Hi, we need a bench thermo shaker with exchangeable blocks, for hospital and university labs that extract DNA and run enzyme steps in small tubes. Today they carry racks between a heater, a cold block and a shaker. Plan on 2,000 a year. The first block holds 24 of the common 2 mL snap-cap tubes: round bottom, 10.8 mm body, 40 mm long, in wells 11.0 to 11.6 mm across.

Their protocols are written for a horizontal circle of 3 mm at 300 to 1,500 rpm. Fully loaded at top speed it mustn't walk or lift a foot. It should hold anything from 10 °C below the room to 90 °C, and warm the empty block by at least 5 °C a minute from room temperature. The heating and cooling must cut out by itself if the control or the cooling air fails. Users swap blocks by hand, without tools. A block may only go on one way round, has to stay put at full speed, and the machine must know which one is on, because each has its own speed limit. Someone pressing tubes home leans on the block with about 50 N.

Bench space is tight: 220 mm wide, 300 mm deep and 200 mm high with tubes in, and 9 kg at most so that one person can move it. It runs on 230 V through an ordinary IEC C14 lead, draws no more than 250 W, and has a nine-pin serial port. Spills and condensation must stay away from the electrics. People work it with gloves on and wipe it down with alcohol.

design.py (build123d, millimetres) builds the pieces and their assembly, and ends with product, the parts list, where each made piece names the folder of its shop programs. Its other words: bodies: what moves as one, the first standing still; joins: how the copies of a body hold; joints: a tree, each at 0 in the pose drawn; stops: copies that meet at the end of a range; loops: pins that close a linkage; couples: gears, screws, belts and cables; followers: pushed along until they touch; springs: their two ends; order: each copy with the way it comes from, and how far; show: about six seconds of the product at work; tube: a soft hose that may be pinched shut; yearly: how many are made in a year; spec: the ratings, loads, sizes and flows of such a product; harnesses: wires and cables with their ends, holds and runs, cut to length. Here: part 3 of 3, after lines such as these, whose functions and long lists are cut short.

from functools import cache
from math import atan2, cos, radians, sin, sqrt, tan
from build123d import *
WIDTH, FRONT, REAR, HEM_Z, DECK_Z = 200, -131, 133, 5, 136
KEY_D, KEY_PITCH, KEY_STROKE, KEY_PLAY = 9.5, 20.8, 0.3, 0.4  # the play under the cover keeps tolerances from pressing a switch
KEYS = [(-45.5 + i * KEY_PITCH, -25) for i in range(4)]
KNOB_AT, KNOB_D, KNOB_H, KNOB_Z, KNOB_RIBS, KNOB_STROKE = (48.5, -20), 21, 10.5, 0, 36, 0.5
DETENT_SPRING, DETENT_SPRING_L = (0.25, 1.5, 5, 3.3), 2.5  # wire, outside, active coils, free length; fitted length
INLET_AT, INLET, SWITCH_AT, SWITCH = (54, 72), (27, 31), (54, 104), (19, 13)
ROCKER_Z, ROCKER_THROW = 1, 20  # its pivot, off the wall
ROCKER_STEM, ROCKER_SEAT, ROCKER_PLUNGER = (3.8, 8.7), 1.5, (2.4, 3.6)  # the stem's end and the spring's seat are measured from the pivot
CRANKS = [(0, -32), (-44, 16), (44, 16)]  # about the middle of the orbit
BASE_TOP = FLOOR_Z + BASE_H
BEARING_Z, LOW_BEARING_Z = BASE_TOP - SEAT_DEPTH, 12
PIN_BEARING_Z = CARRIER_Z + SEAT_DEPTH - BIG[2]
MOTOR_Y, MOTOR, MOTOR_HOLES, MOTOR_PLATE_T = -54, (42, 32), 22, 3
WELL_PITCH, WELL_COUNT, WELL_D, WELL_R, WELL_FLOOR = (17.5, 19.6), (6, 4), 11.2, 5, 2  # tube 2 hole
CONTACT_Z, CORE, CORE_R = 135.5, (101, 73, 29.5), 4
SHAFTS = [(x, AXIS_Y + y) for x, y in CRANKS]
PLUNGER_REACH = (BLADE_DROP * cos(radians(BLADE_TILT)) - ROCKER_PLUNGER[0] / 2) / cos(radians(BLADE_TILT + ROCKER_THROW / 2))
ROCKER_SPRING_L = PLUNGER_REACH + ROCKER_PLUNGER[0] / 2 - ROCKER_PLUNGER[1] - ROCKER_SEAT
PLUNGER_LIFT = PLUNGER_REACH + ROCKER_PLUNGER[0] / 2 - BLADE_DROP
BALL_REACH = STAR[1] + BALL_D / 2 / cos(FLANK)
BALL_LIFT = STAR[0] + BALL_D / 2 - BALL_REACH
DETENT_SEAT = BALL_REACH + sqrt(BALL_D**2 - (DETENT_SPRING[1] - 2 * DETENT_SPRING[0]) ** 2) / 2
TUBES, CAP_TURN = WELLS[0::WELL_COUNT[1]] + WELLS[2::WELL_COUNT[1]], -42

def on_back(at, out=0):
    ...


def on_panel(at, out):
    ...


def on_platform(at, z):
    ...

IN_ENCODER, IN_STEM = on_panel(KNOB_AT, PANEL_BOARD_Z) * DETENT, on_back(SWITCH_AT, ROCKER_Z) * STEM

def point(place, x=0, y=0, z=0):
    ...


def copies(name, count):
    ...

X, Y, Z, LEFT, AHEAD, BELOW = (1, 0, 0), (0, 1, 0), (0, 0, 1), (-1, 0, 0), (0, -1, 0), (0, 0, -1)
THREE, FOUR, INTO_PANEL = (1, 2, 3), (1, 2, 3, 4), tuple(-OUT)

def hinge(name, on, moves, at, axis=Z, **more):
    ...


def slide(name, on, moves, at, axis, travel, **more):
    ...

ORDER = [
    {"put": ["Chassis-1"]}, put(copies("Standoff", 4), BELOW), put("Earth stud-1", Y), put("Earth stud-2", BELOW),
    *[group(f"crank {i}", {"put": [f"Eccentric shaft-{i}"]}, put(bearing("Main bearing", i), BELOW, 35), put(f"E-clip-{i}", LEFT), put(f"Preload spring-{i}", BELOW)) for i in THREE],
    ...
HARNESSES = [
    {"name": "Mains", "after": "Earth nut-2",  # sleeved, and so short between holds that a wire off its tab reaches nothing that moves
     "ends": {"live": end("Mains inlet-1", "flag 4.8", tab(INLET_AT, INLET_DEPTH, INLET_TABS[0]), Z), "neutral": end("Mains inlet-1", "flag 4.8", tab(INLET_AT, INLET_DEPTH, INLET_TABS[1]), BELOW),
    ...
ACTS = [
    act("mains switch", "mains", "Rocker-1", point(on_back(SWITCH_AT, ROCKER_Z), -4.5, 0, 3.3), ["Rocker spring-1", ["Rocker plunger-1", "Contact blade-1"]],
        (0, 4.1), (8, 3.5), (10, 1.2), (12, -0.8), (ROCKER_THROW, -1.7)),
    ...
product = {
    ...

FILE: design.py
    "joints": [
        hinge("motor", "frame", "rotor", (0, MOTOR_Y, BASE_TOP)),
        *[hinge(f"crank {i}", "frame", f"crank {i}", (*at, BEARING_Z)) for i, at in zip(THREE, SHAFTS)],
        hinge("orbit", "crank 1", "platform", point(on_platform(CRANKS[0], PIN_BEARING_Z))),
        slide("block", "platform", "block", point(on_platform((0, 0), CONTACT_Z)), Z, 15, loose=True, holds_by=["Magnet-1", "Keeper-1"]),  # four such pairs hold it
        slide("tube", "block", "tube", point(on_platform(TUBES[0], CONTACT_Z + WELL_FLOOR)), Z, 32, loose=True),
        # a key can also lift by KEY_PLAY, until its flange meets the cover; the range leaves that out
        *[slide(f"key {i}", "frame", f"key {i}", point(on_panel(at, 0)), INTO_PANEL, KEY_STROKE, holds_by=[f"Switch plunger-{i}", f"Key switch-{i}"]) for i, at in zip(FOUR, KEYS)],
        slide("knob", "frame", "knob", point(on_panel(KNOB_AT, 0)), INTO_PANEL, KNOB_STROKE, type="turn-slide", holds_by=["Encoder shaft-1", "Detent ball-1"]),
        slide("detent ball", "frame", "detent ball", point(IN_ENCODER, z=BALL_REACH), tuple(Plane(IN_ENCODER).z_dir), round(BALL_LIFT + 0.05, 2)),
        hinge("mains", "frame", "rocker", point(on_back(SWITCH_AT, ROCKER_Z)), BELOW, range=[0, ROCKER_THROW], holds_by=["Rocker plunger-1", "Contact blade-1"]),
        slide("rocker plunger", "rocker", "rocker plunger", point(IN_STEM, z=PLUNGER_REACH), tuple(-Plane(IN_STEM).z_dir), round(PLUNGER_LIFT + 0.05, 2)),
    ],
    "stops": [
        *[{"joint": f"key {i}", "at": KEY_STROKE, "between": [f"Switch plunger-{i}", f"Key switch-{i}"]} for i in FOUR],
        {"joint": "knob.slide", "at": KNOB_STROKE, "between": ["Encoder shaft-1", "Encoder-1"]},
        *[{"joint": "mains", "at": at, "between": ["Rocker-1", "Mains switch-1"]} for at in (0, ROCKER_THROW)],
    ],
    "followers": [
        {"joint": "rocker plunger", "between": ["Rocker plunger-1", "Contact blade-1"], "toward": -1},
        {"joint": "detent ball", "between": ["Detent ball-1", "Encoder shaft-1"], "toward": -1},
    ],
    "springs": [
        {"copy": "Rocker spring-1", "from": ["rocker", point(IN_STEM, z=ROCKER_SEAT)], "to": ["rocker plunger", point(IN_STEM, z=ROCKER_SEAT + ROCKER_SPRING_L)]},
        {"copy": "Detent spring-1", "from": ["detent ball", point(IN_ENCODER, z=DETENT_SEAT)], "to": ["frame", point(IN_ENCODER, z=DETENT_SEAT + DETENT_SPRING_L)]},
    ],
    "loops": [{"between": ["platform", f"crank {i}"], "at": point(on_platform(CRANKS[i - 1], PIN_BEARING_Z)), "axis": Z} for i in (2, 3)],
    "couples": [{"follows": "crank 1", "drive": "motor", "between": ["Shaft pulley-1", "Motor pulley-1"], "belt": "Belt-1"}],
    "order": ORDER,
    "harnesses": HARNESSES,
    "spec": {
        "size": [WIDTH, REAR - FRONT, None], "grams": 7300, "volts": 230, "watts": 200, "rpm": 1500, "range_c": [10, 100], "hot": {"Contact plate-1": 100, "Block core-1": 100},
        "mates": [["Block core-1", "tube 2 hole"]], "wetted": copies("Tube", 12), "meets": ["water", "ethanol"],
        "work": [{"drive": "motor", "by": "motor", "out": "crank 1", "travel": 180, "newtons": 41, "rated": 45}],  # torques in N mm
        "loads": [{"on": "Block core-1", "newtons": 20, "way": X}, {"on": "Block shroud-1", "newtons": 50, "way": BELOW}],  # the orbit at top speed; a hand that presses tubes home
        "acts": ACTS,
    },
    "show": [
        {"light": True, "seconds": 0.4}, {"move": {"key 4": KEY_STROKE}, "seconds": 0.3}, {"move": {"key 4": 0}, "seconds": 0.2}, {"move": {"knob.turn": 180}, "seconds": 0.8},
        {"move": {"knob.slide": KNOB_STROKE}, "seconds": 0.2}, {"move": {"knob.slide": 0}, "seconds": 0.2}, {"move": {"motor": 7200}, "seconds": 4, "steady": True},
    ],
}
